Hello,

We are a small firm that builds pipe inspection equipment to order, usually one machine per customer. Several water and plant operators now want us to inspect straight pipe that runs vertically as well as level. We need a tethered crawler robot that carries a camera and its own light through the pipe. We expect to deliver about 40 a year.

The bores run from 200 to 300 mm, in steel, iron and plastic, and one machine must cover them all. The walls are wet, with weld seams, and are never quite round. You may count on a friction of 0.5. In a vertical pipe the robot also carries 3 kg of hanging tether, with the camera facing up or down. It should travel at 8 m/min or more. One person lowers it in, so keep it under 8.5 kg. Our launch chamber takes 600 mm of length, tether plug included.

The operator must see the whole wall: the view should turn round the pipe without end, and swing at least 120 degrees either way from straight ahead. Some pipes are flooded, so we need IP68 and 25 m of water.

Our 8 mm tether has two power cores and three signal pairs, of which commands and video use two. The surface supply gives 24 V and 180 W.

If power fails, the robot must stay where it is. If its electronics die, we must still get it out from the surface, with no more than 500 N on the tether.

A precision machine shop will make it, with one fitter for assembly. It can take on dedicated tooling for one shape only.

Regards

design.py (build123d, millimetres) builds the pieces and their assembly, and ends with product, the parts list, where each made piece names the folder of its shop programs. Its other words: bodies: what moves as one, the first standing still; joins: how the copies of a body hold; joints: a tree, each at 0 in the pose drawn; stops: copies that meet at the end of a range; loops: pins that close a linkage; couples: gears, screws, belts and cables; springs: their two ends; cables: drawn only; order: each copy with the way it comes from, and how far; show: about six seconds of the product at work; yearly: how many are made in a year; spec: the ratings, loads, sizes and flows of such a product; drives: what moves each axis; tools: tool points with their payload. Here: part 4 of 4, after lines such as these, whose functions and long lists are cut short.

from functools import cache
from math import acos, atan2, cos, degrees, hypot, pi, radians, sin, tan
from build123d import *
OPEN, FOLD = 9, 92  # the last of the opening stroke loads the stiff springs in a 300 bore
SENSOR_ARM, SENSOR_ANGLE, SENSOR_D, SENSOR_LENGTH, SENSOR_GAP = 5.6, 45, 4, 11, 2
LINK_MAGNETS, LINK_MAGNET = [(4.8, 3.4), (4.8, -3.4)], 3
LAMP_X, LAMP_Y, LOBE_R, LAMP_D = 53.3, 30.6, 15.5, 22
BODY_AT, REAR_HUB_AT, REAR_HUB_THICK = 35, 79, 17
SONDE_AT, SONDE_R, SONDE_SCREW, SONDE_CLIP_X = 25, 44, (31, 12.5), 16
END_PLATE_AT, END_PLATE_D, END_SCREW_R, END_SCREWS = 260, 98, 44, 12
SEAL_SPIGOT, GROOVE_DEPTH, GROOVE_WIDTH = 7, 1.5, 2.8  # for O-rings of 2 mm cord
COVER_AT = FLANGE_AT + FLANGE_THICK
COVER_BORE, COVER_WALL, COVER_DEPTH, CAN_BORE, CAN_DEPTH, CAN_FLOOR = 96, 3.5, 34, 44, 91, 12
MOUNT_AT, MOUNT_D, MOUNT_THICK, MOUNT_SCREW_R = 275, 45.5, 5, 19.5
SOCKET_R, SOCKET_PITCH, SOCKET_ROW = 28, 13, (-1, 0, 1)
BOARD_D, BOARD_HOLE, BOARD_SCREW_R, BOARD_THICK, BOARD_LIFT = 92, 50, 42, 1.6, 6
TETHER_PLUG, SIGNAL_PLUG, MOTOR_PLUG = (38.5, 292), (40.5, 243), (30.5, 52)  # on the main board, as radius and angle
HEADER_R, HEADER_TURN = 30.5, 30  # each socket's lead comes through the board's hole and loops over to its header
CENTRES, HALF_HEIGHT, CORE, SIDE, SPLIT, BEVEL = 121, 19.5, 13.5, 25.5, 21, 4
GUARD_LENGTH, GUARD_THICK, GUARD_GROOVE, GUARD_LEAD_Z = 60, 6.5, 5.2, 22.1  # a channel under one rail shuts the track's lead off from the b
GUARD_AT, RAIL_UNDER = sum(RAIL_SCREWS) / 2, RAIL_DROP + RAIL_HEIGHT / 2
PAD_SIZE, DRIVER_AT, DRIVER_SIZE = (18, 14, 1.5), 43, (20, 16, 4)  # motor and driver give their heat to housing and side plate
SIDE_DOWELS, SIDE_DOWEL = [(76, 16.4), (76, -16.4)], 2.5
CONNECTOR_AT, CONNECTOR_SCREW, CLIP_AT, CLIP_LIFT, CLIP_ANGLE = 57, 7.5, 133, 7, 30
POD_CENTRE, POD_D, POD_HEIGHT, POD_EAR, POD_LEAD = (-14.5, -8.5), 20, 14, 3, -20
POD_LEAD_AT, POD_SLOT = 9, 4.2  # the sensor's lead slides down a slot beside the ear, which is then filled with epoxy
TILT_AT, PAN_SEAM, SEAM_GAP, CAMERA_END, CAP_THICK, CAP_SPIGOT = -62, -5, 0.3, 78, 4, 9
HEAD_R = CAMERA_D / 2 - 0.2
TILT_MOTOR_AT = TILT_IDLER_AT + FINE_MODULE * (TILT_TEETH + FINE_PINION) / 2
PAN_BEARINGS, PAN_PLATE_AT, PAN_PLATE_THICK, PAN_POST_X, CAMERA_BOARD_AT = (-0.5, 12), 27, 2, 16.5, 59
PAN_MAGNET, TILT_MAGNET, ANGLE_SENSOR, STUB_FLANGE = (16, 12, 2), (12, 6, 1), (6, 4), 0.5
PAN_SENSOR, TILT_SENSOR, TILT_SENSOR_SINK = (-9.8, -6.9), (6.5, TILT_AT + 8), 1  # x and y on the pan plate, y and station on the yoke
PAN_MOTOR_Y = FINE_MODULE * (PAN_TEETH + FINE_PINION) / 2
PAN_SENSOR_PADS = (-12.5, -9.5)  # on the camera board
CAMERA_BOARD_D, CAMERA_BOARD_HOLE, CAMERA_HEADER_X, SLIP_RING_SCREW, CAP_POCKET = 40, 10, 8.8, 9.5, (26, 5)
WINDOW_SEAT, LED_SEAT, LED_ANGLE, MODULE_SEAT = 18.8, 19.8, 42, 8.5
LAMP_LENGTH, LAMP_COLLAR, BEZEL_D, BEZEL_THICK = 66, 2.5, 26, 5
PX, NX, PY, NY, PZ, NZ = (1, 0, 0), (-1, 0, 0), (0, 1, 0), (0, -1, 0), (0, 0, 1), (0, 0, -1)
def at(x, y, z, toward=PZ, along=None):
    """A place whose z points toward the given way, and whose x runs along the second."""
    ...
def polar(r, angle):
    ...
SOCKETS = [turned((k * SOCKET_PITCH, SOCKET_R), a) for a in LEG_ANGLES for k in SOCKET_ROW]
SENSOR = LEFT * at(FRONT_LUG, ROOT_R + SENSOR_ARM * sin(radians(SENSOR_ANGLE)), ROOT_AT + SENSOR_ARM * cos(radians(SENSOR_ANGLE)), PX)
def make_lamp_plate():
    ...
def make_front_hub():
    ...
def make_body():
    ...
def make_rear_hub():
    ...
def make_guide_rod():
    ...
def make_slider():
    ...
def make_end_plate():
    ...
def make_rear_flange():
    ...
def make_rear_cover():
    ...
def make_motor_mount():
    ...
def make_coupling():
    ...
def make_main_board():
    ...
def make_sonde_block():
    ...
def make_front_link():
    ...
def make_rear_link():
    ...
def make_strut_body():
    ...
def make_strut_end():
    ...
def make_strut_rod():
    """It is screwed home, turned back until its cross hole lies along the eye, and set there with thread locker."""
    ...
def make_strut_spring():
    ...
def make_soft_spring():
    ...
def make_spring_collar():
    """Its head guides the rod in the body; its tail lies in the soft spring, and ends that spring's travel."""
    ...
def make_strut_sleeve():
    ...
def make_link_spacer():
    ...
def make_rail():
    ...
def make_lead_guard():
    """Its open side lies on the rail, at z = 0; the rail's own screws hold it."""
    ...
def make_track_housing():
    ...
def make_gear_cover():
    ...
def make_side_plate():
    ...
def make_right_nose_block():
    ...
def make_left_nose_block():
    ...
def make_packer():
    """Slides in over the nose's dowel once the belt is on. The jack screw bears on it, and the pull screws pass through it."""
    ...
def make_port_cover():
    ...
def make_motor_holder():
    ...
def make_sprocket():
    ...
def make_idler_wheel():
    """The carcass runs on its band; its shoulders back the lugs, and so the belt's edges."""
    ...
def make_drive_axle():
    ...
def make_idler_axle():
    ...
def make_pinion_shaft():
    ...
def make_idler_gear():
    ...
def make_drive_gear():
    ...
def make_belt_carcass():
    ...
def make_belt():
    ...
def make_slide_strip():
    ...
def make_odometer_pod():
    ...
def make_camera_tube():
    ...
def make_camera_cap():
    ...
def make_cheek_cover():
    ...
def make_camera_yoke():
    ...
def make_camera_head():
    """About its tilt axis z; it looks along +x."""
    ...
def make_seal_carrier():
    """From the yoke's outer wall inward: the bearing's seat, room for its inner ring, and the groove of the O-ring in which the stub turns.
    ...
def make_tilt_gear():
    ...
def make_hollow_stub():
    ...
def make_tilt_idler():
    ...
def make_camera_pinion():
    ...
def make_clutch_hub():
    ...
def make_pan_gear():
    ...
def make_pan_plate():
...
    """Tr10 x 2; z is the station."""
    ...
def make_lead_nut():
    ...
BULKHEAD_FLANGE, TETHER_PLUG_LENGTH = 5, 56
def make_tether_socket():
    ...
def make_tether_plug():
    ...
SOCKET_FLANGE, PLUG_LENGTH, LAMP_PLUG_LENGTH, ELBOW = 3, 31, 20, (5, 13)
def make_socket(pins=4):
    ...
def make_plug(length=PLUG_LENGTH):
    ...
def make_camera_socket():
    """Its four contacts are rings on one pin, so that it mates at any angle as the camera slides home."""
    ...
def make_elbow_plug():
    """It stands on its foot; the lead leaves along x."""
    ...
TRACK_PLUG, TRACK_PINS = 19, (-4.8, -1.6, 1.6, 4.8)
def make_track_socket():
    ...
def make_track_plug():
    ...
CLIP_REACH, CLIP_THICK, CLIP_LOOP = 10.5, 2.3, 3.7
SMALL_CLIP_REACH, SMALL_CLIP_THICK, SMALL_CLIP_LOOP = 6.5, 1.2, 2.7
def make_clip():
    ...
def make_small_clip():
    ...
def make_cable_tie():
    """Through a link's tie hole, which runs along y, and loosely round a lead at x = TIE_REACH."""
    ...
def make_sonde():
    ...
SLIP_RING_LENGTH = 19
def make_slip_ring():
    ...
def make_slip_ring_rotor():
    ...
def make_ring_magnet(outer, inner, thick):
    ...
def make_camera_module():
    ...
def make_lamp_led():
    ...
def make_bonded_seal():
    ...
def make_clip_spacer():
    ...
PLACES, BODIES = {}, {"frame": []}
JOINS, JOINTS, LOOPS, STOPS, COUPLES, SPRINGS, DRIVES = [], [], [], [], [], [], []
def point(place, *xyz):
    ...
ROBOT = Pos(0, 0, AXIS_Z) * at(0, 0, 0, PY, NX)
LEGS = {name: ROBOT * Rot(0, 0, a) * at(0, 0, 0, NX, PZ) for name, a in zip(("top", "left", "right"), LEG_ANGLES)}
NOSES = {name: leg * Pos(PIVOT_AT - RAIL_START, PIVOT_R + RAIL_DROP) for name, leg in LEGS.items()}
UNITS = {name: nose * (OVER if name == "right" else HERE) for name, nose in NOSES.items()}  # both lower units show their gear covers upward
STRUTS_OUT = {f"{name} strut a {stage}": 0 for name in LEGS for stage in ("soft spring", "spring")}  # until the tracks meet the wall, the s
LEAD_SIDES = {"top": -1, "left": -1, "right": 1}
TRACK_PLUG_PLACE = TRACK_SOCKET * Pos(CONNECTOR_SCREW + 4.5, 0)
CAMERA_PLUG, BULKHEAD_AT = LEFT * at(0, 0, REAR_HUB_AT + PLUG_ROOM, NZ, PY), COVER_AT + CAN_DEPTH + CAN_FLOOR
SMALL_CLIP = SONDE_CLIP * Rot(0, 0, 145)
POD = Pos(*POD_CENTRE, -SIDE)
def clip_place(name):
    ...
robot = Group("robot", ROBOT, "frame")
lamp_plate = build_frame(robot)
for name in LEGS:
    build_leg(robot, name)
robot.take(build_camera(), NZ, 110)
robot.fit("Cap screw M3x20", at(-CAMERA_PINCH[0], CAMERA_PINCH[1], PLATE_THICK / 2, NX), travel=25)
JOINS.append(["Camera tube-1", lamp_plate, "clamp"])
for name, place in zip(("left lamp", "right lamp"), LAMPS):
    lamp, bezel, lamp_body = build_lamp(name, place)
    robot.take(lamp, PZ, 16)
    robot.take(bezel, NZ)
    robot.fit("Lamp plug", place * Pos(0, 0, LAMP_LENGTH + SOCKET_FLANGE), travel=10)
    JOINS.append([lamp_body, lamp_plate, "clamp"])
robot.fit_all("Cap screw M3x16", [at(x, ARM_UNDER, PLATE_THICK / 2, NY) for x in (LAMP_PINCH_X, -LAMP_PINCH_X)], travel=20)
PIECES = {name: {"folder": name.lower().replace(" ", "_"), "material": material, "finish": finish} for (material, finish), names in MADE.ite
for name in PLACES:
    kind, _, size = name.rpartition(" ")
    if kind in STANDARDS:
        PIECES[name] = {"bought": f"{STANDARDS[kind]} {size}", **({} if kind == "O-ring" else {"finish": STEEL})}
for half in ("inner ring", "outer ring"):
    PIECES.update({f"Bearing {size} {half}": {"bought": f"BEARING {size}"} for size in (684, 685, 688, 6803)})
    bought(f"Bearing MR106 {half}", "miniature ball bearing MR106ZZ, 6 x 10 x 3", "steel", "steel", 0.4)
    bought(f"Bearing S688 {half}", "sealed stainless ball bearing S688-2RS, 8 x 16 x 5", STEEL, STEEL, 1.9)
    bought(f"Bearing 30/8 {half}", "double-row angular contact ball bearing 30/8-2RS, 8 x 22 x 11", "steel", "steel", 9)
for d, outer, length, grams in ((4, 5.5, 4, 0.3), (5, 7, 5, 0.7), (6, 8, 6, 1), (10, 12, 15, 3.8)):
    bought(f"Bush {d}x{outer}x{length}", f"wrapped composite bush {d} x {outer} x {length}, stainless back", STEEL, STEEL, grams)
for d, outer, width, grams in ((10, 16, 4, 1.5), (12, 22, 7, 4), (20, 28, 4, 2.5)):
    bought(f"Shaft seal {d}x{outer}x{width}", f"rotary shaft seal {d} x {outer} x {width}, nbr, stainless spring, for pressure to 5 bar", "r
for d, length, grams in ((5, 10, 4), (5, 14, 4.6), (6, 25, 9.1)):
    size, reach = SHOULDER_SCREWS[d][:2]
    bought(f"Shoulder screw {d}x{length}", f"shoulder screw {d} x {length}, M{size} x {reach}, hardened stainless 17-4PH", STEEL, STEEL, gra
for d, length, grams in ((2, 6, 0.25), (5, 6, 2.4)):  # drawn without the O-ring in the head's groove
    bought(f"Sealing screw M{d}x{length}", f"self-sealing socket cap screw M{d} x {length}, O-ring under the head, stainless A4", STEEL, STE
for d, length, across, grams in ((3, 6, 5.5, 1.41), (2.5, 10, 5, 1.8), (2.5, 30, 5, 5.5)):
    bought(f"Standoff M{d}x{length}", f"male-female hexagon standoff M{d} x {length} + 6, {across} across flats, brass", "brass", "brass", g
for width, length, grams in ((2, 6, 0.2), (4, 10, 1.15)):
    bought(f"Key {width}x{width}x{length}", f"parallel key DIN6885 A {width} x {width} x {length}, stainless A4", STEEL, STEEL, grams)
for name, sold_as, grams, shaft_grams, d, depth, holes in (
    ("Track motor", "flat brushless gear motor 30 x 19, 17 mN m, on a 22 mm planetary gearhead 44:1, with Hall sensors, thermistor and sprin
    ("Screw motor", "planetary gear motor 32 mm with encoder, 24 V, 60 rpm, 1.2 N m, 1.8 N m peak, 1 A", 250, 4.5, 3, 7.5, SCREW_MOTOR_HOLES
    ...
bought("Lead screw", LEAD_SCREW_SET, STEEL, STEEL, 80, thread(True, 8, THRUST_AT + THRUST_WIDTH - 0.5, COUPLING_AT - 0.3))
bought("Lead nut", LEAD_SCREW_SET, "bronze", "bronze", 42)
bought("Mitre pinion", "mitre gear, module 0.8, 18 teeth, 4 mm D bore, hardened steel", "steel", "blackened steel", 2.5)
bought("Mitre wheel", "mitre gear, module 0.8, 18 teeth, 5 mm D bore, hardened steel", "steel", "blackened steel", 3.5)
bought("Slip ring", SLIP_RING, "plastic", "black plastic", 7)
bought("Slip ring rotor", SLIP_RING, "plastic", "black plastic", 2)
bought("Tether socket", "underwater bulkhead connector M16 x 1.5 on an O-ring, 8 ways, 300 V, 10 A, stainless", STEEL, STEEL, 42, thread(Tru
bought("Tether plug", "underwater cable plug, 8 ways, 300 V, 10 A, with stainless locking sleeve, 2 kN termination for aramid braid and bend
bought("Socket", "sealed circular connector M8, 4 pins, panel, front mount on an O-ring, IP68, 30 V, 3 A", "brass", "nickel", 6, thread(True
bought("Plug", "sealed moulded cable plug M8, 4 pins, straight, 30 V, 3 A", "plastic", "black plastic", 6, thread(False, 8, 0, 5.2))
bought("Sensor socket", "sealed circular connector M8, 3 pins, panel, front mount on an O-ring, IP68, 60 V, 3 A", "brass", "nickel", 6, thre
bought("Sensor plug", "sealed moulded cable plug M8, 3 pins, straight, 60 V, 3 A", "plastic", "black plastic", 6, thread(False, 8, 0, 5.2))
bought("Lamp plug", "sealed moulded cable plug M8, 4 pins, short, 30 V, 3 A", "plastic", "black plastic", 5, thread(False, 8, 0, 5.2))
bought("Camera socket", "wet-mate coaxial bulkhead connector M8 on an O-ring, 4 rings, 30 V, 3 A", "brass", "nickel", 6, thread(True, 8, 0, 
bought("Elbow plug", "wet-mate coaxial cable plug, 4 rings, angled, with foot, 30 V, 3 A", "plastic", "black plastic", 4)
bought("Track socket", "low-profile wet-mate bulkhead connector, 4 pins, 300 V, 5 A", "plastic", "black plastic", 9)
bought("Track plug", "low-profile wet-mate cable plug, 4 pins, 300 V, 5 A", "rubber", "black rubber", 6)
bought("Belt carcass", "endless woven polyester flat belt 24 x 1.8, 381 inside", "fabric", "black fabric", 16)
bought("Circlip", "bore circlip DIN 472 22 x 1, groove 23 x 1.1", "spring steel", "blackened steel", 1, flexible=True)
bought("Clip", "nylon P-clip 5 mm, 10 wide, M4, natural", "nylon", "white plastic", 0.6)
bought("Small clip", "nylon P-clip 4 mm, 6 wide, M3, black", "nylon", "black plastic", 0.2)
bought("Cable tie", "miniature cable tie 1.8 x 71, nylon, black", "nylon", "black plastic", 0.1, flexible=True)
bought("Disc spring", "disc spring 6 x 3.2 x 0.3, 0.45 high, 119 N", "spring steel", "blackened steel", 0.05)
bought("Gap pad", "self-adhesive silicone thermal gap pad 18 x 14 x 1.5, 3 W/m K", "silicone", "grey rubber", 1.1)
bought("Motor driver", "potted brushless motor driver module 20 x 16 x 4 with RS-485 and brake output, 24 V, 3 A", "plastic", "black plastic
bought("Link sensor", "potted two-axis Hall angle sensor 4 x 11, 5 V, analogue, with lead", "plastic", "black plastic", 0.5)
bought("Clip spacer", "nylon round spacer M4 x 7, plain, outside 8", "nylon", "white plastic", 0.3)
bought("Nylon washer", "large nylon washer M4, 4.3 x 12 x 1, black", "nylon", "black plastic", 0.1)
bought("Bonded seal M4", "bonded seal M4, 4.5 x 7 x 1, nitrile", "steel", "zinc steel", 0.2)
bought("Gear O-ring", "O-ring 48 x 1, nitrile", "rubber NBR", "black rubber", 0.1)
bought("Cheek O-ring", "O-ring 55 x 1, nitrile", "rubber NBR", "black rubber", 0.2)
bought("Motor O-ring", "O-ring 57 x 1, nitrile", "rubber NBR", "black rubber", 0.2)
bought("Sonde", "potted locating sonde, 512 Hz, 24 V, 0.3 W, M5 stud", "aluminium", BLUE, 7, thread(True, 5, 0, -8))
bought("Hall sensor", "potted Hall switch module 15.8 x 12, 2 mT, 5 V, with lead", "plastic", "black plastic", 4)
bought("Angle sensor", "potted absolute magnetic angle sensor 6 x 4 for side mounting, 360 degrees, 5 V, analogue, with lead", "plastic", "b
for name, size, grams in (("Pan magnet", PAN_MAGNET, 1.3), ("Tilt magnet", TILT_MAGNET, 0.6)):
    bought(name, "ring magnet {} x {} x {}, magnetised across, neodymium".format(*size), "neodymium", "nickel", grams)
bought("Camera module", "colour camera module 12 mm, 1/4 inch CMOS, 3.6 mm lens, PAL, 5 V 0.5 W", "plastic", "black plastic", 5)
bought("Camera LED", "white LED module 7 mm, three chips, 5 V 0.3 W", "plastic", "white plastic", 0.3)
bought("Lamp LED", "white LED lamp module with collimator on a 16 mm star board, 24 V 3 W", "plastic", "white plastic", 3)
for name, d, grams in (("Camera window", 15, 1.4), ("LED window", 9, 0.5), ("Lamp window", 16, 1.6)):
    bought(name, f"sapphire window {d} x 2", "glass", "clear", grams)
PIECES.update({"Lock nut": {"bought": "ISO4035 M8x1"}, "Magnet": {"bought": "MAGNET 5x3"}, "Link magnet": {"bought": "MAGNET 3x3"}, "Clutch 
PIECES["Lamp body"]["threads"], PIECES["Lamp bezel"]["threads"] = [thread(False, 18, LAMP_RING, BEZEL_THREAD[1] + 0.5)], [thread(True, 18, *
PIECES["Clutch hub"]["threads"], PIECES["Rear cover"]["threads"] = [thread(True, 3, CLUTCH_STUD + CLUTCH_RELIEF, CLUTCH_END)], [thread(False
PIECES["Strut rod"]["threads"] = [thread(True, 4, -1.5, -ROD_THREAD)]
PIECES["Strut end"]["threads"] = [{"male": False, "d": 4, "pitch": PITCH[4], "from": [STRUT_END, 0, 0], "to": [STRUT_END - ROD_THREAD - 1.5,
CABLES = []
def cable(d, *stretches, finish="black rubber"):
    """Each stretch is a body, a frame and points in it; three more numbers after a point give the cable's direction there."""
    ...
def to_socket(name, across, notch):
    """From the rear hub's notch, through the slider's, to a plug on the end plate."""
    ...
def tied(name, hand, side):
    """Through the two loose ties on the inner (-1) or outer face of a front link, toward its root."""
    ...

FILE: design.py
# Along the belt a track's lead lies shut in its guard. As a leg folds, the short span to the first tie pulls straight, and the lead slides in its ties;
# the rest of the slack lies as a flat loop on the body, ahead of the belt's run.
for name, place, bow in (("top", 0, (53, 34, 6.5, 1, -0.1, 0.1)), ("left", 1, (60, 34.5, 10, 1, 0, -0.1)), ("right", -1, (49, 36.5, -9.5, 1, -0.1, -0.4))):
    track, loop, notch, hand = f"{name} track", NOSES[name] * clip_place(name) * Pos(-CLIP_REACH, 0, CLIP_LOOP), 7 * place, LEAD_SIDES[name]
    guarded = [(GUARD_AT + end * GUARD_LENGTH / 2, -RAIL_UNDER - GUARD_GROOVE / 2, hand * GUARD_LEAD_Z, *NX) for end in (1, -1)]
    cable(5, (track, UNITS[name] * TRACK_PLUG_PLACE, (TRACK_PLUG, 0, 3.5, *PX)), (track, NOSES[name], (98, 3.3, hand * 30.5, 1, 0.7, hand * 0.3), (108, 6.6, hand * 34, 1, 0, hand * 0.3)),
          (track, loop, (0, hand * 5, 0, 0, -hand, 0), (0, -hand * 5, 0, 0, -hand, 0)),
          (track, NOSES[name], (129, -22, hand * 32.5, -0.2, -1, -hand * 0.6), (118, -29.8, hand * 24, -1, -0.1, -hand * 0.35), *guarded),
          tied(name, hand, -1), ("frame", LEGS[name], bow, (REAR_HUB_AT, 31, notch, *PX)), to_socket(name, place * SOCKET_PITCH, notch))
    edge, level = DRIVER_AT + DRIVER_SIZE[0] / 2, -CORE - DRIVER_SIZE[2] / 2
    for y, colour in ((1.8, "red"), (0.6, "black"), (-0.6, "white"), (-1.8, "blue")):
        cable(1, (track, UNITS[name], (CONNECTOR_AT, y, -SIDE, *PZ), (CONNECTOR_AT, y, level - 4, *PZ), (edge, y, level, *NX)), finish=f"{colour} plastic")
    cable(0.8, (track, UNITS[name], (edge, 4.5, level, *PX), (CONNECTOR_AT, 4.5, level, *PX), (CONNECTOR_AT + 3.2, 6.7, -13.2, 0, 1, 1), (CONNECTOR_AT, 9.5, -11.3, *NX), (37, 9.5, -11.3, *NX),
                (32.5, 6.1, -6.1, 0, -0.6, 0.8)), finish="grey plastic")  # the motor's flat lead, folded back so that the side plate can be lifted

for side in (1, -1):  # lamps
    cable(4.5, ("frame", ROBOT, (side * LAMP_X, LAMP_Y, LAMP_LENGTH + SOCKET_FLANGE + LAMP_PLUG_LENGTH, *PZ), (side * 67, 24, 105, side, -0.5, 0), (side * 81, 16, 89, *NZ), (side * 67, 18.5, 73, -side, 0.2, 0),
                (side * 50, 22, 72), (side * 34, 27, 70), (side * 20, 31.5, 68, -side, 0.1, 0.1), (side * 6, 31, 83, *PZ)), to_socket("top", -side * SOCKET_PITCH, -side * 6))
    cable(2, ("frame", ROBOT * Pos(side * LAMP_X, LAMP_Y), (0, 0, LED_FLOOR), (0, 0, LAMP_LENGTH - 8)), finish="red plastic")

cable(4, ("frame", LEGS["left"], (SONDE_AT - 4.5, SONDE_R + 1.5, -15.5, -1, -1, -1.1)), ("frame", ROBOT * SMALL_CLIP * Pos(-SMALL_CLIP_REACH, 0, SMALL_CLIP_LOOP), (0, 3, 0, *NY), (0, -3, 0, *NY)),
      ("frame", ROBOT, (2, -45, 1), (-14, -37, -3), (-24, -24, 1)), ("frame", LEGS["right"], (16, 31, 3, *PX), (BODY_AT, 30.5, 2, *PX), (REAR_HUB_AT, 31, 6, *PX)), to_socket("right", SOCKET_PITCH, 6))  # sonde
cable(4, ("left track", NOSES["left"] * POD * Rot(0, 0, POD_LEAD), (8, 0, -POD_LEAD_AT, *PX), (11, 0, -POD_LEAD_AT, *PX)), ("left track", NOSES["left"], (12, -7.5, -36, 1, 0.8, -0.1), (27.5, -2, -36.5, 1, -0.2, 0), (37.5, -20, -43, -0.85, -1, -0.7)), tied("left", -1, 1),
      ("frame", ROBOT, (13, -51, 13), (-3, -48, -1), (-20, -38, -6), (-30, -20, -3)), ("frame", LEGS["right"], (16, 32, -3, *PX), (BODY_AT, 31, -3.5, 1, -0.15, 0.2), (REAR_HUB_AT, 31, 0, *PX)), to_socket("right", 0, 0))  # odometer
cable(2.5, ("frame", ROBOT * SENSOR, (0, 0, -SENSOR_LENGTH - SENSOR_GAP, *NZ)), ("frame", LEGS["left"], (36, 31, 0, 1, -0.4, 0), (44, 29.5, -1), (REAR_HUB_AT, 31, -7, *PX)), to_socket("left", -SOCKET_PITCH, -7))  # link sensor
cable(5, ("frame", ROBOT * CAMERA_PLUG, (ELBOW[1], 0, ELBOW[0], *PX)), ("frame", LEGS["left"], (102, 29, 0, *PX), (END_PLATE_AT - SOCKET_FLANGE - PLUG_LENGTH, SOCKET_R, 0, *PX)))  # camera

BOARD_AT, MOTOR_END = COVER_AT + SEAL_SPIGOT + BOARD_LIFT, MOUNT_AT + MOUNT_THICK + SCREW_MOTOR_LENGTH
BOARD_TOP, BEND_AT, LOOP_AT, LOOP_R = BOARD_AT + BOARD_THICK, MOTOR_END + 6, 307, 39
cable(8, ("frame", ROBOT, (0, 0, BULKHEAD_AT + BULKHEAD_FLANGE + TETHER_PLUG_LENGTH, *PZ), (-4, 3, 480), (-5, 17, 520), (-8, 34, 560)))  # tether


def on_board(angle, *points):
    """Points in the rear cover at one angle about the axis, with x along the radius."""
    return "frame", ROBOT * Rot(0, 0, angle), *points


for x, finish in ((2.2, "red plastic"), (0, "black plastic"), (-2.2, "white plastic")):  # the tether socket's power wires and signal sleeve, with a loop that lets the cover come off
    (r, angle), r_loop = SIGNAL_PLUG if x < 0 else TETHER_PLUG, LOOP_R - x
    ends = ([on_board(angle - 12, (r_loop, 0, LOOP_AT, *PY)), on_board(angle, (r, 0, LOOP_AT - 8, *NZ), (r, 0, BOARD_TOP, *NZ))] if x < 0 else
            [on_board(angle - 50, (r_loop, 0, LOOP_AT, *PY)), on_board(angle, (r + (-2 if x else 2), -13, BOARD_TOP + 4, *PY), (r + (-2 if x else 2), 0, BOARD_TOP + 2.4, *PY))])
    cable(2, on_board(165, (0, x, COVER_AT + CAN_DEPTH, *NZ), (0, x, BEND_AT + 7, *NZ), (7, x, BEND_AT, *PX), (12, x, BEND_AT, *PX), (19, x, BEND_AT - 7, *NZ), (19, x, LOOP_AT + 7, *NZ), (26, x, LOOP_AT, *PX)),
          *[on_board(a, (r_loop, 0, LOOP_AT, *PY)) for a in (190, 215)], *ends, finish=finish)
for d, start, turn, finish in ((1.5, (8, 0, MOTOR_END + 1.5), -14, "red plastic"), (1.5, (-8, 0, MOTOR_END + 1.5), -7, "black plastic"), (1, (0, 4, MOTOR_END), 0, "grey plastic")):  # screw motor, and its encoder's flat lead
    cable(d, on_board(0, start), on_board(MOTOR_PLUG[1] + turn, (13.5, 0, MOTOR_END + 3, *PX), (19, 0, MOTOR_END - 2.5, *NZ), (19, 0, LOOP_AT + 7, *NZ)),
          on_board(MOTOR_PLUG[1] + turn + 8, (MOTOR_PLUG[0], 0, BOARD_TOP + 7, *NZ), (MOTOR_PLUG[0], 0, BOARD_TOP, *NZ)), finish=finish)
for x, y in SOCKETS:
    angle, (x0, y0), (x1, y1), crest = degrees(atan2(y, x)), (BOARD_HOLE / 2 - 1.8, 0), polar(HEADER_R, HEADER_TURN), BOARD_TOP + 17
    cable(2.4, on_board(angle, (hypot(x, y), 0, END_PLATE_AT + 8, *PZ), (hypot(x, y), 0, MOUNT_AT, *PZ), (x0, y0, BOARD_AT, *PZ), (x0, y0, crest - 7.8, *PZ), ((x0 + x1) / 2, (y0 + y1) / 2, crest, x1 - x0, y1 - y0, 0),
                        (x1, y1, crest - 7.8, *NZ), (x1, y1, BOARD_TOP, *NZ)), finish="grey plastic")

CAMERA_BOARD_TOP, CAP_FLOOR = CAMERA_BOARD_AT + BOARD_THICK, CAMERA_END - 8
cable(0.8, ("frame", ROBOT, (0, 0, CAP_FLOOR, *NZ), (0, -2.8, CAP_FLOOR - 2.8, *NY), (0, -5, CAP_FLOOR - 2.8, *NY), *[(*polar(11.8, a), CAP_FLOOR - 2, *polar(1, a + 90), 0) for a in (-45, 20, 85, 135)],
            (-CAMERA_HEADER_X, 3, CAP_FLOOR - 2, *NY), (-CAMERA_HEADER_X, 0, CAP_FLOOR - 5, *NZ), (-CAMERA_HEADER_X, 0, CAMERA_BOARD_TOP, *NZ)), finish="grey plastic")  # a turn of flat lead lets the cap come off
cable(1, ("frame", ROBOT, (2, 0, PAN_PLATE_AT + PAN_PLATE_THICK + SLIP_RING_LENGTH, *PZ), (2, 0, CAP_FLOOR - 4.6, *PZ), (1 + CAMERA_HEADER_X / 2, 0, CAP_FLOOR - 1.2, *PX),
          (CAMERA_HEADER_X, 0, CAP_FLOOR - 4.6, *NZ), (CAMERA_HEADER_X, 0, CAMERA_BOARD_TOP, *NZ)), finish="grey plastic")  # the slip ring's flat lead, through the board
for side, finish in ((1, "red plastic"), (-1, "black plastic")):
    cable(1, ("frame", ROBOT, (side * 2.1, PAN_MOTOR_Y, CAMERA_BOARD_AT), (side * 2.1, PAN_MOTOR_Y, PAN_PLATE_AT + PAN_PLATE_THICK + 26)), finish=finish)
    cable(0.8, ("fork", ROBOT, (0, side * 1.2, 18, *NZ), (0, side * 1.2, -14, *NZ), (-4.5, side * 1.5, -18.4, *NX), (-12.5, side * 2, -18.6, *NX), (-15.7, side * 4, TILT_MOTOR_AT + 1, *NZ)), finish=finish)
cable(1, ("fork", ROBOT, (0, 0, 18, *NZ), (0, 0, -14, *NZ), (-4.5, 0, -18.3, *NX), (-12.5, 0, -18.3, *NX), (-16.2, 0, -22, *NZ), (-16.2, 0, TILT_AT + 3.7, *NZ), (-12.5, 0, TILT_AT, *PX)),
      ("head", ROBOT, (-3.7, 0, TILT_AT, *PX), (0, 0, TILT_AT - 3.7, *NZ), (0, 0, TILT_AT - MODULE_SEAT, *NZ)), finish="grey plastic")
cable(1.2, ("frame", ROBOT, (*PAN_SENSOR, PAN_PLATE_AT + PAN_PLATE_THICK, *PZ), (*PAN_SENSOR_PADS, CAMERA_BOARD_AT, *PZ)), finish="grey plastic")  # pan sensor
cable(0.8, ("fork", ROBOT, (-1.1, 0, 18, *NZ), (-1.1, 0, -14, *NZ), (-4.5, 0, -17.3, *NX), (-12.5, 0, -17.3, *NX), (-17.1, 0, -22, *NZ), (-16.8, 1.5, -34),
            (-16, TILT_SENSOR[0], TILT_SENSOR[1] + ANGLE_SENSOR[0] / 2, *NZ)), finish="grey plastic")  # tilt sensor, from the slip ring
for a in (LED_ANGLE, -LED_ANGLE):
    cable(0.8, ("head", ROBOT * at(0, 0, TILT_AT, PX, NZ) * Rot(0, 0, a), (2, 0, 0), (LED_SEAT - 4.5, 0, 0)), finish="red plastic")

if __name__ == "__main__":
    assembly = Compound(children=[
        *[place * make_rear_hub() for place in PLACES["Rear hub"]],  # Rear hub
        *[place * make_guide_rod() for place in PLACES["Guide rod"]],  # Guide rod
        *[place * make_slider() for place in PLACES["Slider"]],  # Slider
        *[place * make_end_plate() for place in PLACES["End plate"]],  # End plate
        *[place * make_rear_flange() for place in PLACES["Rear flange"]],  # Rear flange
        *[place * make_motor_mount() for place in PLACES["Motor mount"]],  # Motor mount
        *[place * make_coupling() for place in PLACES["Coupling"]],  # Coupling
        *[place * make_main_board() for place in PLACES["Main board"]],  # Main board
        *[place * make_rear_cover() for place in PLACES["Rear cover"]],  # Rear cover
        *[place * make_body() for place in PLACES["Body"]],  # Body
        *[place * make_front_hub() for place in PLACES["Front hub"]],  # Front hub
        *[place * make_lamp_plate() for place in PLACES["Lamp plate"]],  # Lamp plate
        *[place * make_sonde_block() for place in PLACES["Sonde block"]],  # Sonde block
        *[place * make_front_link() for place in PLACES["Front link"]],  # Front link
        *[place * make_rear_link() for place in PLACES["Rear link"]],  # Rear link
        *[place * make_track_housing() for place in PLACES["Track housing"]],  # Track housing
        *[place * make_motor_holder() for place in PLACES["Motor holder"]],  # Motor holder
        *[place * make_pinion_shaft() for place in PLACES["Pinion shaft"]],  # Pinion shaft
        *[place * make_drive_axle() for place in PLACES["Drive axle"]],  # Drive axle
        *[place * make_sprocket() for place in PLACES["Sprocket"]],  # Sprocket
        *[place * make_side_plate() for place in PLACES["Side plate"]],  # Side plate
        *[place * make_drive_gear() for place in PLACES["Drive gear"]],  # Drive gear
        *[place * make_idler_gear() for place in PLACES["Idler gear"]],  # Idler gear
        *[place * make_gear_cover() for place in PLACES["Gear cover"]],  # Gear cover
        *[place * make_slide_strip() for place in PLACES["Slide strip"]],  # Slide strip
        *[place * make_idler_wheel() for place in PLACES["Idler wheel"]],  # Idler wheel
        *[place * make_idler_axle() for place in PLACES["Idler axle"]],  # Idler axle
        *[place * make_right_nose_block() for place in PLACES["Right nose block"]],  # Right nose block
        *[place * make_left_nose_block() for place in PLACES["Left nose block"]],  # Left nose block
        *[place * make_belt() for place in PLACES["Belt"]],  # Belt
        *[place * make_packer() for place in PLACES["Packer"]],  # Packer
        *[place * make_rail() for place in PLACES["Rail"]],  # Rail
        *[place * make_lead_guard() for place in PLACES["Lead guard"]],  # Lead guard
        *[place * make_port_cover() for place in PLACES["Port cover"]],  # Port cover
        *[place * make_link_spacer() for place in PLACES["Link spacer"]],  # Link spacer
        *[place * make_strut_sleeve() for place in PLACES["Strut sleeve"]],  # Strut sleeve
        *[place * make_strut_body() for place in PLACES["Strut body"]],  # Strut body
        *[place * make_strut_end() for place in PLACES["Strut end"]],  # Strut end
        *[place * make_strut_rod() for place in PLACES["Strut rod"]],  # Strut rod
        *[place * make_strut_spring() for place in PLACES["Strut spring"]],  # Strut spring
        *[place * make_soft_spring() for place in PLACES["Soft spring"]],  # Soft spring
        *[place * make_spring_collar() for place in PLACES["Spring collar"]],  # Spring collar
        *[place * make_odometer_pod() for place in PLACES["Odometer pod"]],  # Odometer pod
        *[place * make_camera_head() for place in PLACES["Camera head"]],  # Camera head
        *[place * make_camera_yoke() for place in PLACES["Camera yoke"]],  # Camera yoke
        *[place * make_seal_carrier() for place in PLACES["Seal carrier"]],  # Seal carrier
        *[place * make_tilt_gear() for place in PLACES["Tilt gear"]],  # Tilt gear
        *[place * make_hollow_stub() for place in PLACES["Hollow stub"]],  # Hollow stub
        *[place * make_clutch_hub() for place in PLACES["Clutch hub"]],  # Clutch hub
        *[place * make_camera_pinion() for place in PLACES["Camera pinion"]],  # Camera pinion
        *[place * make_tilt_idler() for place in PLACES["Tilt idler"]],  # Tilt idler
        *[place * make_cheek_cover() for place in PLACES["Cheek cover"]],  # Cheek cover
        *[place * make_camera_tube() for place in PLACES["Camera tube"]],  # Camera tube
        *[place * make_pan_gear() for place in PLACES["Pan gear"]],  # Pan gear
        *[place * make_pan_plate() for place in PLACES["Pan plate"]],  # Pan plate
        *[place * make_camera_board() for place in PLACES["Camera board"]],  # Camera board
        *[place * make_camera_cap() for place in PLACES["Camera cap"]],  # Camera cap
        *[place * make_lamp_body() for place in PLACES["Lamp body"]],  # Lamp body
        *[place * make_lamp_bezel() for place in PLACES["Lamp bezel"]],  # Lamp bezel
        *[place * make_disc(*ANGLE_SENSOR) for place in PLACES["Angle sensor"]],  # Angle sensor
        *[place * make_inner_ring(8, 22, 11) for place in PLACES["Bearing 30/8 inner ring"]],  # Bearing 30/8 inner ring
        *[place * make_outer_ring(8, 22, 11) for place in PLACES["Bearing 30/8 outer ring"]],  # Bearing 30/8 outer ring
        *[place * make_inner_ring(17, 26, 5) for place in PLACES["Bearing 6803 inner ring"]],  # Bearing 6803 inner ring
        *[place * make_outer_ring(17, 26, 5) for place in PLACES["Bearing 6803 outer ring"]],  # Bearing 6803 outer ring
        *[place * make_inner_ring(4, 9, 4) for place in PLACES["Bearing 684 inner ring"]],  # Bearing 684 inner ring
        *[place * make_outer_ring(4, 9, 4) for place in PLACES["Bearing 684 outer ring"]],  # Bearing 684 outer ring
        *[place * make_inner_ring(5, 11, 5) for place in PLACES["Bearing 685 inner ring"]],  # Bearing 685 inner ring
        *[place * make_outer_ring(5, 11, 5) for place in PLACES["Bearing 685 outer ring"]],  # Bearing 685 outer ring
        *[place * make_inner_ring(8, 16, 5) for place in PLACES["Bearing 688 inner ring"]],  # Bearing 688 inner ring
        *[place * make_outer_ring(8, 16, 5) for place in PLACES["Bearing 688 outer ring"]],  # Bearing 688 outer ring
        *[place * make_inner_ring(6, 10, 3) for place in PLACES["Bearing MR106 inner ring"]],  # Bearing MR106 inner ring
        *[place * make_outer_ring(6, 10, 3) for place in PLACES["Bearing MR106 outer ring"]],  # Bearing MR106 outer ring
        *[place * make_inner_ring(8, 16, 5) for place in PLACES["Bearing S688 inner ring"]],  # Bearing S688 inner ring
        *[place * make_outer_ring(8, 16, 5) for place in PLACES["Bearing S688 outer ring"]],  # Bearing S688 outer ring
        *[place * make_belt_carcass() for place in PLACES["Belt carcass"]],  # Belt carcass
        *[place * make_bonded_seal() for place in PLACES["Bonded seal M4"]],  # Bonded seal M4
        *[place * make_bush(10, 12, 15) for place in PLACES["Bush 10x12x15"]],  # Bush 10x12x15
        *[place * make_bush(4, 5.5, 4) for place in PLACES["Bush 4x5.5x4"]],  # Bush 4x5.5x4
        *[place * make_bush(5, 7, 5) for place in PLACES["Bush 5x7x5"]],  # Bush 5x7x5
        *[place * make_bush(6, 8, 6) for place in PLACES["Bush 6x8x6"]],  # Bush 6x8x6
        *[place * make_button_screw(3, 6) for place in PLACES["Button screw M3x6"]],  # Button screw M3x6
        *[place * make_button_screw(4, 12) for place in PLACES["Button screw M4x12"]],  # Button screw M4x12
        *[place * make_button_screw(4, 16) for place in PLACES["Button screw M4x16"]],  # Button screw M4x16
        *[place * make_cable_tie() for place in PLACES["Cable tie"]],  # Cable tie
        *[place * make_disc(7, 4) for place in PLACES["Camera LED"]],  # Camera LED
        *[place * make_camera_module() for place in PLACES["Camera module"]],  # Camera module
        *[place * make_camera_socket() for place in PLACES["Camera socket"]],  # Camera socket
        *[place * make_disc(15, 2) for place in PLACES["Camera window"]],  # Camera window
        *[place * make_cap_screw(1.6, 4) for place in PLACES["Cap screw M1.6x4"]],  # Cap screw M1.6x4
        *[place * make_cap_screw(2.5, 16) for place in PLACES["Cap screw M2.5x16"]],  # Cap screw M2.5x16

        *[place * make_cap_screw(2.5, 6) for place in PLACES["Cap screw M2.5x6"]],  # Cap screw M2.5x6
        *[place * make_cap_screw(2, 4) for place in PLACES["Cap screw M2x4"]],  # Cap screw M2x4
        *[place * make_cap_screw(2, 6) for place in PLACES["Cap screw M2x6"]],  # Cap screw M2x6
        *[place * make_cap_screw(3, 12) for place in PLACES["Cap screw M3x12"]],  # Cap screw M3x12
        *[place * make_cap_screw(3, 14) for place in PLACES["Cap screw M3x14"]],  # Cap screw M3x14
        *[place * make_cap_screw(3, 16) for place in PLACES["Cap screw M3x16"]],  # Cap screw M3x16
        *[place * make_cap_screw(3, 20) for place in PLACES["Cap screw M3x20"]],  # Cap screw M3x20
        *[place * make_cap_screw(3, 30) for place in PLACES["Cap screw M3x30"]],  # Cap screw M3x30
        *[place * make_cap_screw(3, 5) for place in PLACES["Cap screw M3x5"]],  # Cap screw M3x5
        *[place * make_cap_screw(3, 6) for place in PLACES["Cap screw M3x6"]],  # Cap screw M3x6
        *[place * make_cap_screw(3, 8) for place in PLACES["Cap screw M3x8"]],  # Cap screw M3x8
        *[place * make_cap_screw(4, 16) for place in PLACES["Cap screw M4x16"]],  # Cap screw M4x16
        *[place * make_cap_screw(4, 25) for place in PLACES["Cap screw M4x25"]],  # Cap screw M4x25
        *[place * make_cap_screw(4, 75) for place in PLACES["Cap screw M4x75"]],  # Cap screw M4x75
        *[place * make_cap_screw(4, 90) for place in PLACES["Cap screw M4x90"]],  # Cap screw M4x90
        *[place * make_cheek_o_ring() for place in PLACES["Cheek O-ring"]],  # Cheek O-ring
        *[place * make_circlip() for place in PLACES["Circlip"]],  # Circlip
        *[place * make_clip() for place in PLACES["Clip"]],  # Clip
        *[place * make_clip_spacer() for place in PLACES["Clip spacer"]],  # Clip spacer
        *[place * make_thin_nut(3, 5.5, 1.5) for place in PLACES["Clutch nut"]],  # Clutch nut
        *[place * make_washer() for place in PLACES["Clutch washer"]],  # Clutch washer
        *[place * make_sunk_screw(2.5, 6) for place in PLACES["Countersunk screw M2.5x6"]],  # Countersunk screw M2.5x6
        *[place * make_sunk_screw(2.5, 8) for place in PLACES["Countersunk screw M2.5x8"]],  # Countersunk screw M2.5x8
        *[place * make_sunk_screw(2, 6) for place in PLACES["Countersunk screw M2x6"]],  # Countersunk screw M2x6
        *[place * make_sunk_screw(3, 10) for place in PLACES["Countersunk screw M3x10"]],  # Countersunk screw M3x10
        *[place * make_sunk_screw(3, 12) for place in PLACES["Countersunk screw M3x12"]],  # Countersunk screw M3x12
        *[place * make_disc_spring() for place in PLACES["Disc spring"]],  # Disc spring
        *[place * make_dowel(2, 4) for place in PLACES["Dowel 2x4"]],  # Dowel 2x4
        *[place * make_dowel(2, 10) for place in PLACES["Dowel 2x10"]],  # Dowel 2x10
        *[place * make_dowel(3, 6) for place in PLACES["Dowel 3x6"]],  # Dowel 3x6
        *[place * make_dowel(SIDE_DOWEL, 8) for place in PLACES["Dowel 2.5x8"]],  # Dowel 2.5x8
        *[place * make_dowel(4, 10) for place in PLACES["Dowel 4x10"]],  # Dowel 4x10
        *[place * make_dowel(4, 14) for place in PLACES["Dowel 4x14"]],  # Dowel 4x14
        *[place * make_elbow_plug() for place in PLACES["Elbow plug"]],  # Elbow plug
        *[place * make_slab(*PAD_SIZE) for place in PLACES["Gap pad"]],  # Gap pad
        *[place * make_gear_o_ring() for place in PLACES["Gear O-ring"]],  # Gear O-ring
        *[place * make_disc(15.8, 12) for place in PLACES["Hall sensor"]],  # Hall sensor
        *[place * make_key(2, 6) for place in PLACES["Key 2x2x6"]],  # Key 2x2x6
        *[place * make_key(4, 10) for place in PLACES["Key 4x4x10"]],  # Key 4x4x10
        *[place * make_disc(9, 2) for place in PLACES["LED window"]],  # LED window
        *[place * make_lamp_led() for place in PLACES["Lamp LED"]],  # Lamp LED
        *[place * make_plug(LAMP_PLUG_LENGTH) for place in PLACES["Lamp plug"]],  # Lamp plug
        *[place * make_disc(16, 2) for place in PLACES["Lamp window"]],  # Lamp window
        *[place * make_lead_nut() for place in PLACES["Lead nut"]],  # Lead nut
        *[place * make_lead_screw() for place in PLACES["Lead screw"]],  # Lead screw
        *[place * make_disc(LINK_MAGNET, LINK_MAGNET) for place in PLACES["Link magnet"]],  # Link magnet
        *[place * make_disc(SENSOR_D, SENSOR_LENGTH) for place in PLACES["Link sensor"]],  # Link sensor
        *[place * make_thin_nut(8, 13, 4) for place in PLACES["Lock nut"]],  # Lock nut
        *[place * make_disc(5, 3) for place in PLACES["Magnet"]],  # Magnet
        *[place * make_micro_motor() for place in PLACES["Micro motor"]],  # Micro motor
        *[place * make_micro_motor_shaft() for place in PLACES["Micro motor shaft"]],  # Micro motor shaft
        *[place * make_mitre_pinion() for place in PLACES["Mitre pinion"]],  # Mitre pinion
        *[place * make_mitre_wheel() for place in PLACES["Mitre wheel"]],  # Mitre wheel
        *[place * make_motor_o_ring() for place in PLACES["Motor O-ring"]],  # Motor O-ring
        *[place * make_slab(*DRIVER_SIZE) for place in PLACES["Motor driver"]],  # Motor driver
        *[place * make_nylon_washer() for place in PLACES["Nylon washer"]],  # Nylon washer
        *[place * make_o_ring(18, 1.5) for place in PLACES["O-ring 18x1.5"]],  # O-ring 18x1.5
        *[place * make_o_ring(38, 1.5) for place in PLACES["O-ring 38x1.5"]],  # O-ring 38x1.5
        *[place * make_o_ring(6, 1) for place in PLACES["O-ring 6x1"]],  # O-ring 6x1
        *[place * make_o_ring(73, 2) for place in PLACES["O-ring 73x2"]],  # O-ring 73x2
        *[place * make_o_ring(8, 1) for place in PLACES["O-ring 8x1"]],  # O-ring 8x1
        *[place * make_o_ring(93, 2) for place in PLACES["O-ring 93x2"]],  # O-ring 93x2
        *[place * make_ring_magnet(*PAN_MAGNET) for place in PLACES["Pan magnet"]],  # Pan magnet
        *[place * make_plug() for place in PLACES["Plug"]],  # Plug
        *[place * make_screw_motor() for place in PLACES["Screw motor"]],  # Screw motor
        *[place * make_screw_motor_shaft() for place in PLACES["Screw motor shaft"]],  # Screw motor shaft
        *[place * make_cap_screw(2, 6) for place in PLACES["Sealing screw M2x6"]],  # Sealing screw M2x6
        *[place * make_cap_screw(5, 6) for place in PLACES["Sealing screw M5x6"]],  # Sealing screw M5x6
        *[place * make_plug() for place in PLACES["Sensor plug"]],  # Sensor plug
        *[place * make_socket(3) for place in PLACES["Sensor socket"]],  # Sensor socket
        *[place * make_set_screw(4, 5) for place in PLACES["Set screw M4x5"]],  # Set screw M4x5
        *[place * make_lip_seal(10, 16, 4) for place in PLACES["Shaft seal 10x16x4"]],  # Shaft seal 10x16x4
        *[place * make_lip_seal(12, 22, 7) for place in PLACES["Shaft seal 12x22x7"]],  # Shaft seal 12x22x7
        *[place * make_lip_seal(20, 28, 4) for place in PLACES["Shaft seal 20x28x4"]],  # Shaft seal 20x28x4
        *[place * make_shoulder_screw(5, 10) for place in PLACES["Shoulder screw 5x10"]],  # Shoulder screw 5x10
        *[place * make_shoulder_screw(5, 14) for place in PLACES["Shoulder screw 5x14"]],  # Shoulder screw 5x14
        *[place * make_shoulder_screw(6, 25) for place in PLACES["Shoulder screw 6x25"]],  # Shoulder screw 6x25
        *[place * make_slip_ring() for place in PLACES["Slip ring"]],  # Slip ring
        *[place * make_slip_ring_rotor() for place in PLACES["Slip ring rotor"]],  # Slip ring rotor
        *[place * make_small_clip() for place in PLACES["Small clip"]],  # Small clip
        *[place * make_socket() for place in PLACES["Socket"]],  # Socket
        *[place * make_sonde() for place in PLACES["Sonde"]],  # Sonde
        *[place * make_standoff(2.5, 30, 5) for place in PLACES["Standoff M2.5x30"]],  # Standoff M2.5x30
        *[place * make_standoff(2.5, 10, 5) for place in PLACES["Standoff M2.5x10"]],  # Standoff M2.5x10
        *[place * make_standoff(3, 6, 5.5) for place in PLACES["Standoff M3x6"]],  # Standoff M3x6
        *[place * make_tether_plug() for place in PLACES["Tether plug"]],  # Tether plug
        *[place * make_tether_socket() for place in PLACES["Tether socket"]],  # Tether socket
        *[place * make_ring_magnet(*TILT_MAGNET) for place in PLACES["Tilt magnet"]],  # Tilt magnet
        *[place * make_track_motor() for place in PLACES["Track motor"]],  # Track motor
        *[place * make_track_motor_shaft() for place in PLACES["Track motor shaft"]],  # Track motor shaft
        *[place * make_track_plug() for place in PLACES["Track plug"]],  # Track plug
        *[place * make_track_socket() for place in PLACES["Track socket"]],  # Track socket
    ])

product = {
    "name": "Three-track vertical pipe crawler",
    "yearly": 40,
    "pieces": PIECES,
    "bodies": BODIES,
    "joins": JOINS,
    "joints": JOINTS,
    "stops": STOPS,
    "loops": LOOPS,
    "couples": COUPLES,
    "springs": SPRINGS,
    "drives": DRIVES,
    "tools": [{"on": "Camera head-1", "at": point(ROBOT, 0, 0, TILT_AT - HEAD_R), "payload_kg": 0}],  # the camera carries nothing; 3 kg of hanging tether count among the loads
    "cables": CABLES,
    "order": robot.steps,
    "show": [
        {"move": {"expand": FOLD, **STRUTS_OUT}, "seconds": 1.2},
        {"move": {"expand": 0, **STRUTS_OUT}, "seconds": 1.2},
        {"light": True, "seconds": 0.3},
        {"move": {"top sprocket": -360, "left sprocket": -360, "right sprocket": 360, "tilt": 80}, "seconds": 1.2, "steady": True},
        {"move": {"top sprocket": -810, "left sprocket": -810, "right sprocket": 810, "pan": 360}, "seconds": 1.5, "steady": True},
        {"move": {"top sprocket": -1080, "left sprocket": -1080, "right sprocket": 1080, "tilt": 0}, "seconds": 0.9, "steady": True},
    ],
    "spec": {
        "grams": 7500,
        "volts": 24,
        "watts": 180,
        "ip": 68,
        "loads": [  # a track's rated load and torque, and the pull on the tether that draws it out against its brakes
            {"on": "Track housing-1", "newtons": 106, "way": [0, 0, -1]},
            {"on": "Track housing-1", "newtons": 380, "way": [0, -0.34, -0.94]},  # wall force and drag together, while it is drawn out of a 300 bore
            {"joint": "top sprocket", "newton_metres": 1.8},
            {"on": "Tether plug-1", "newtons": 500, "way": [0, 1, 0]},
        ],
    },
}
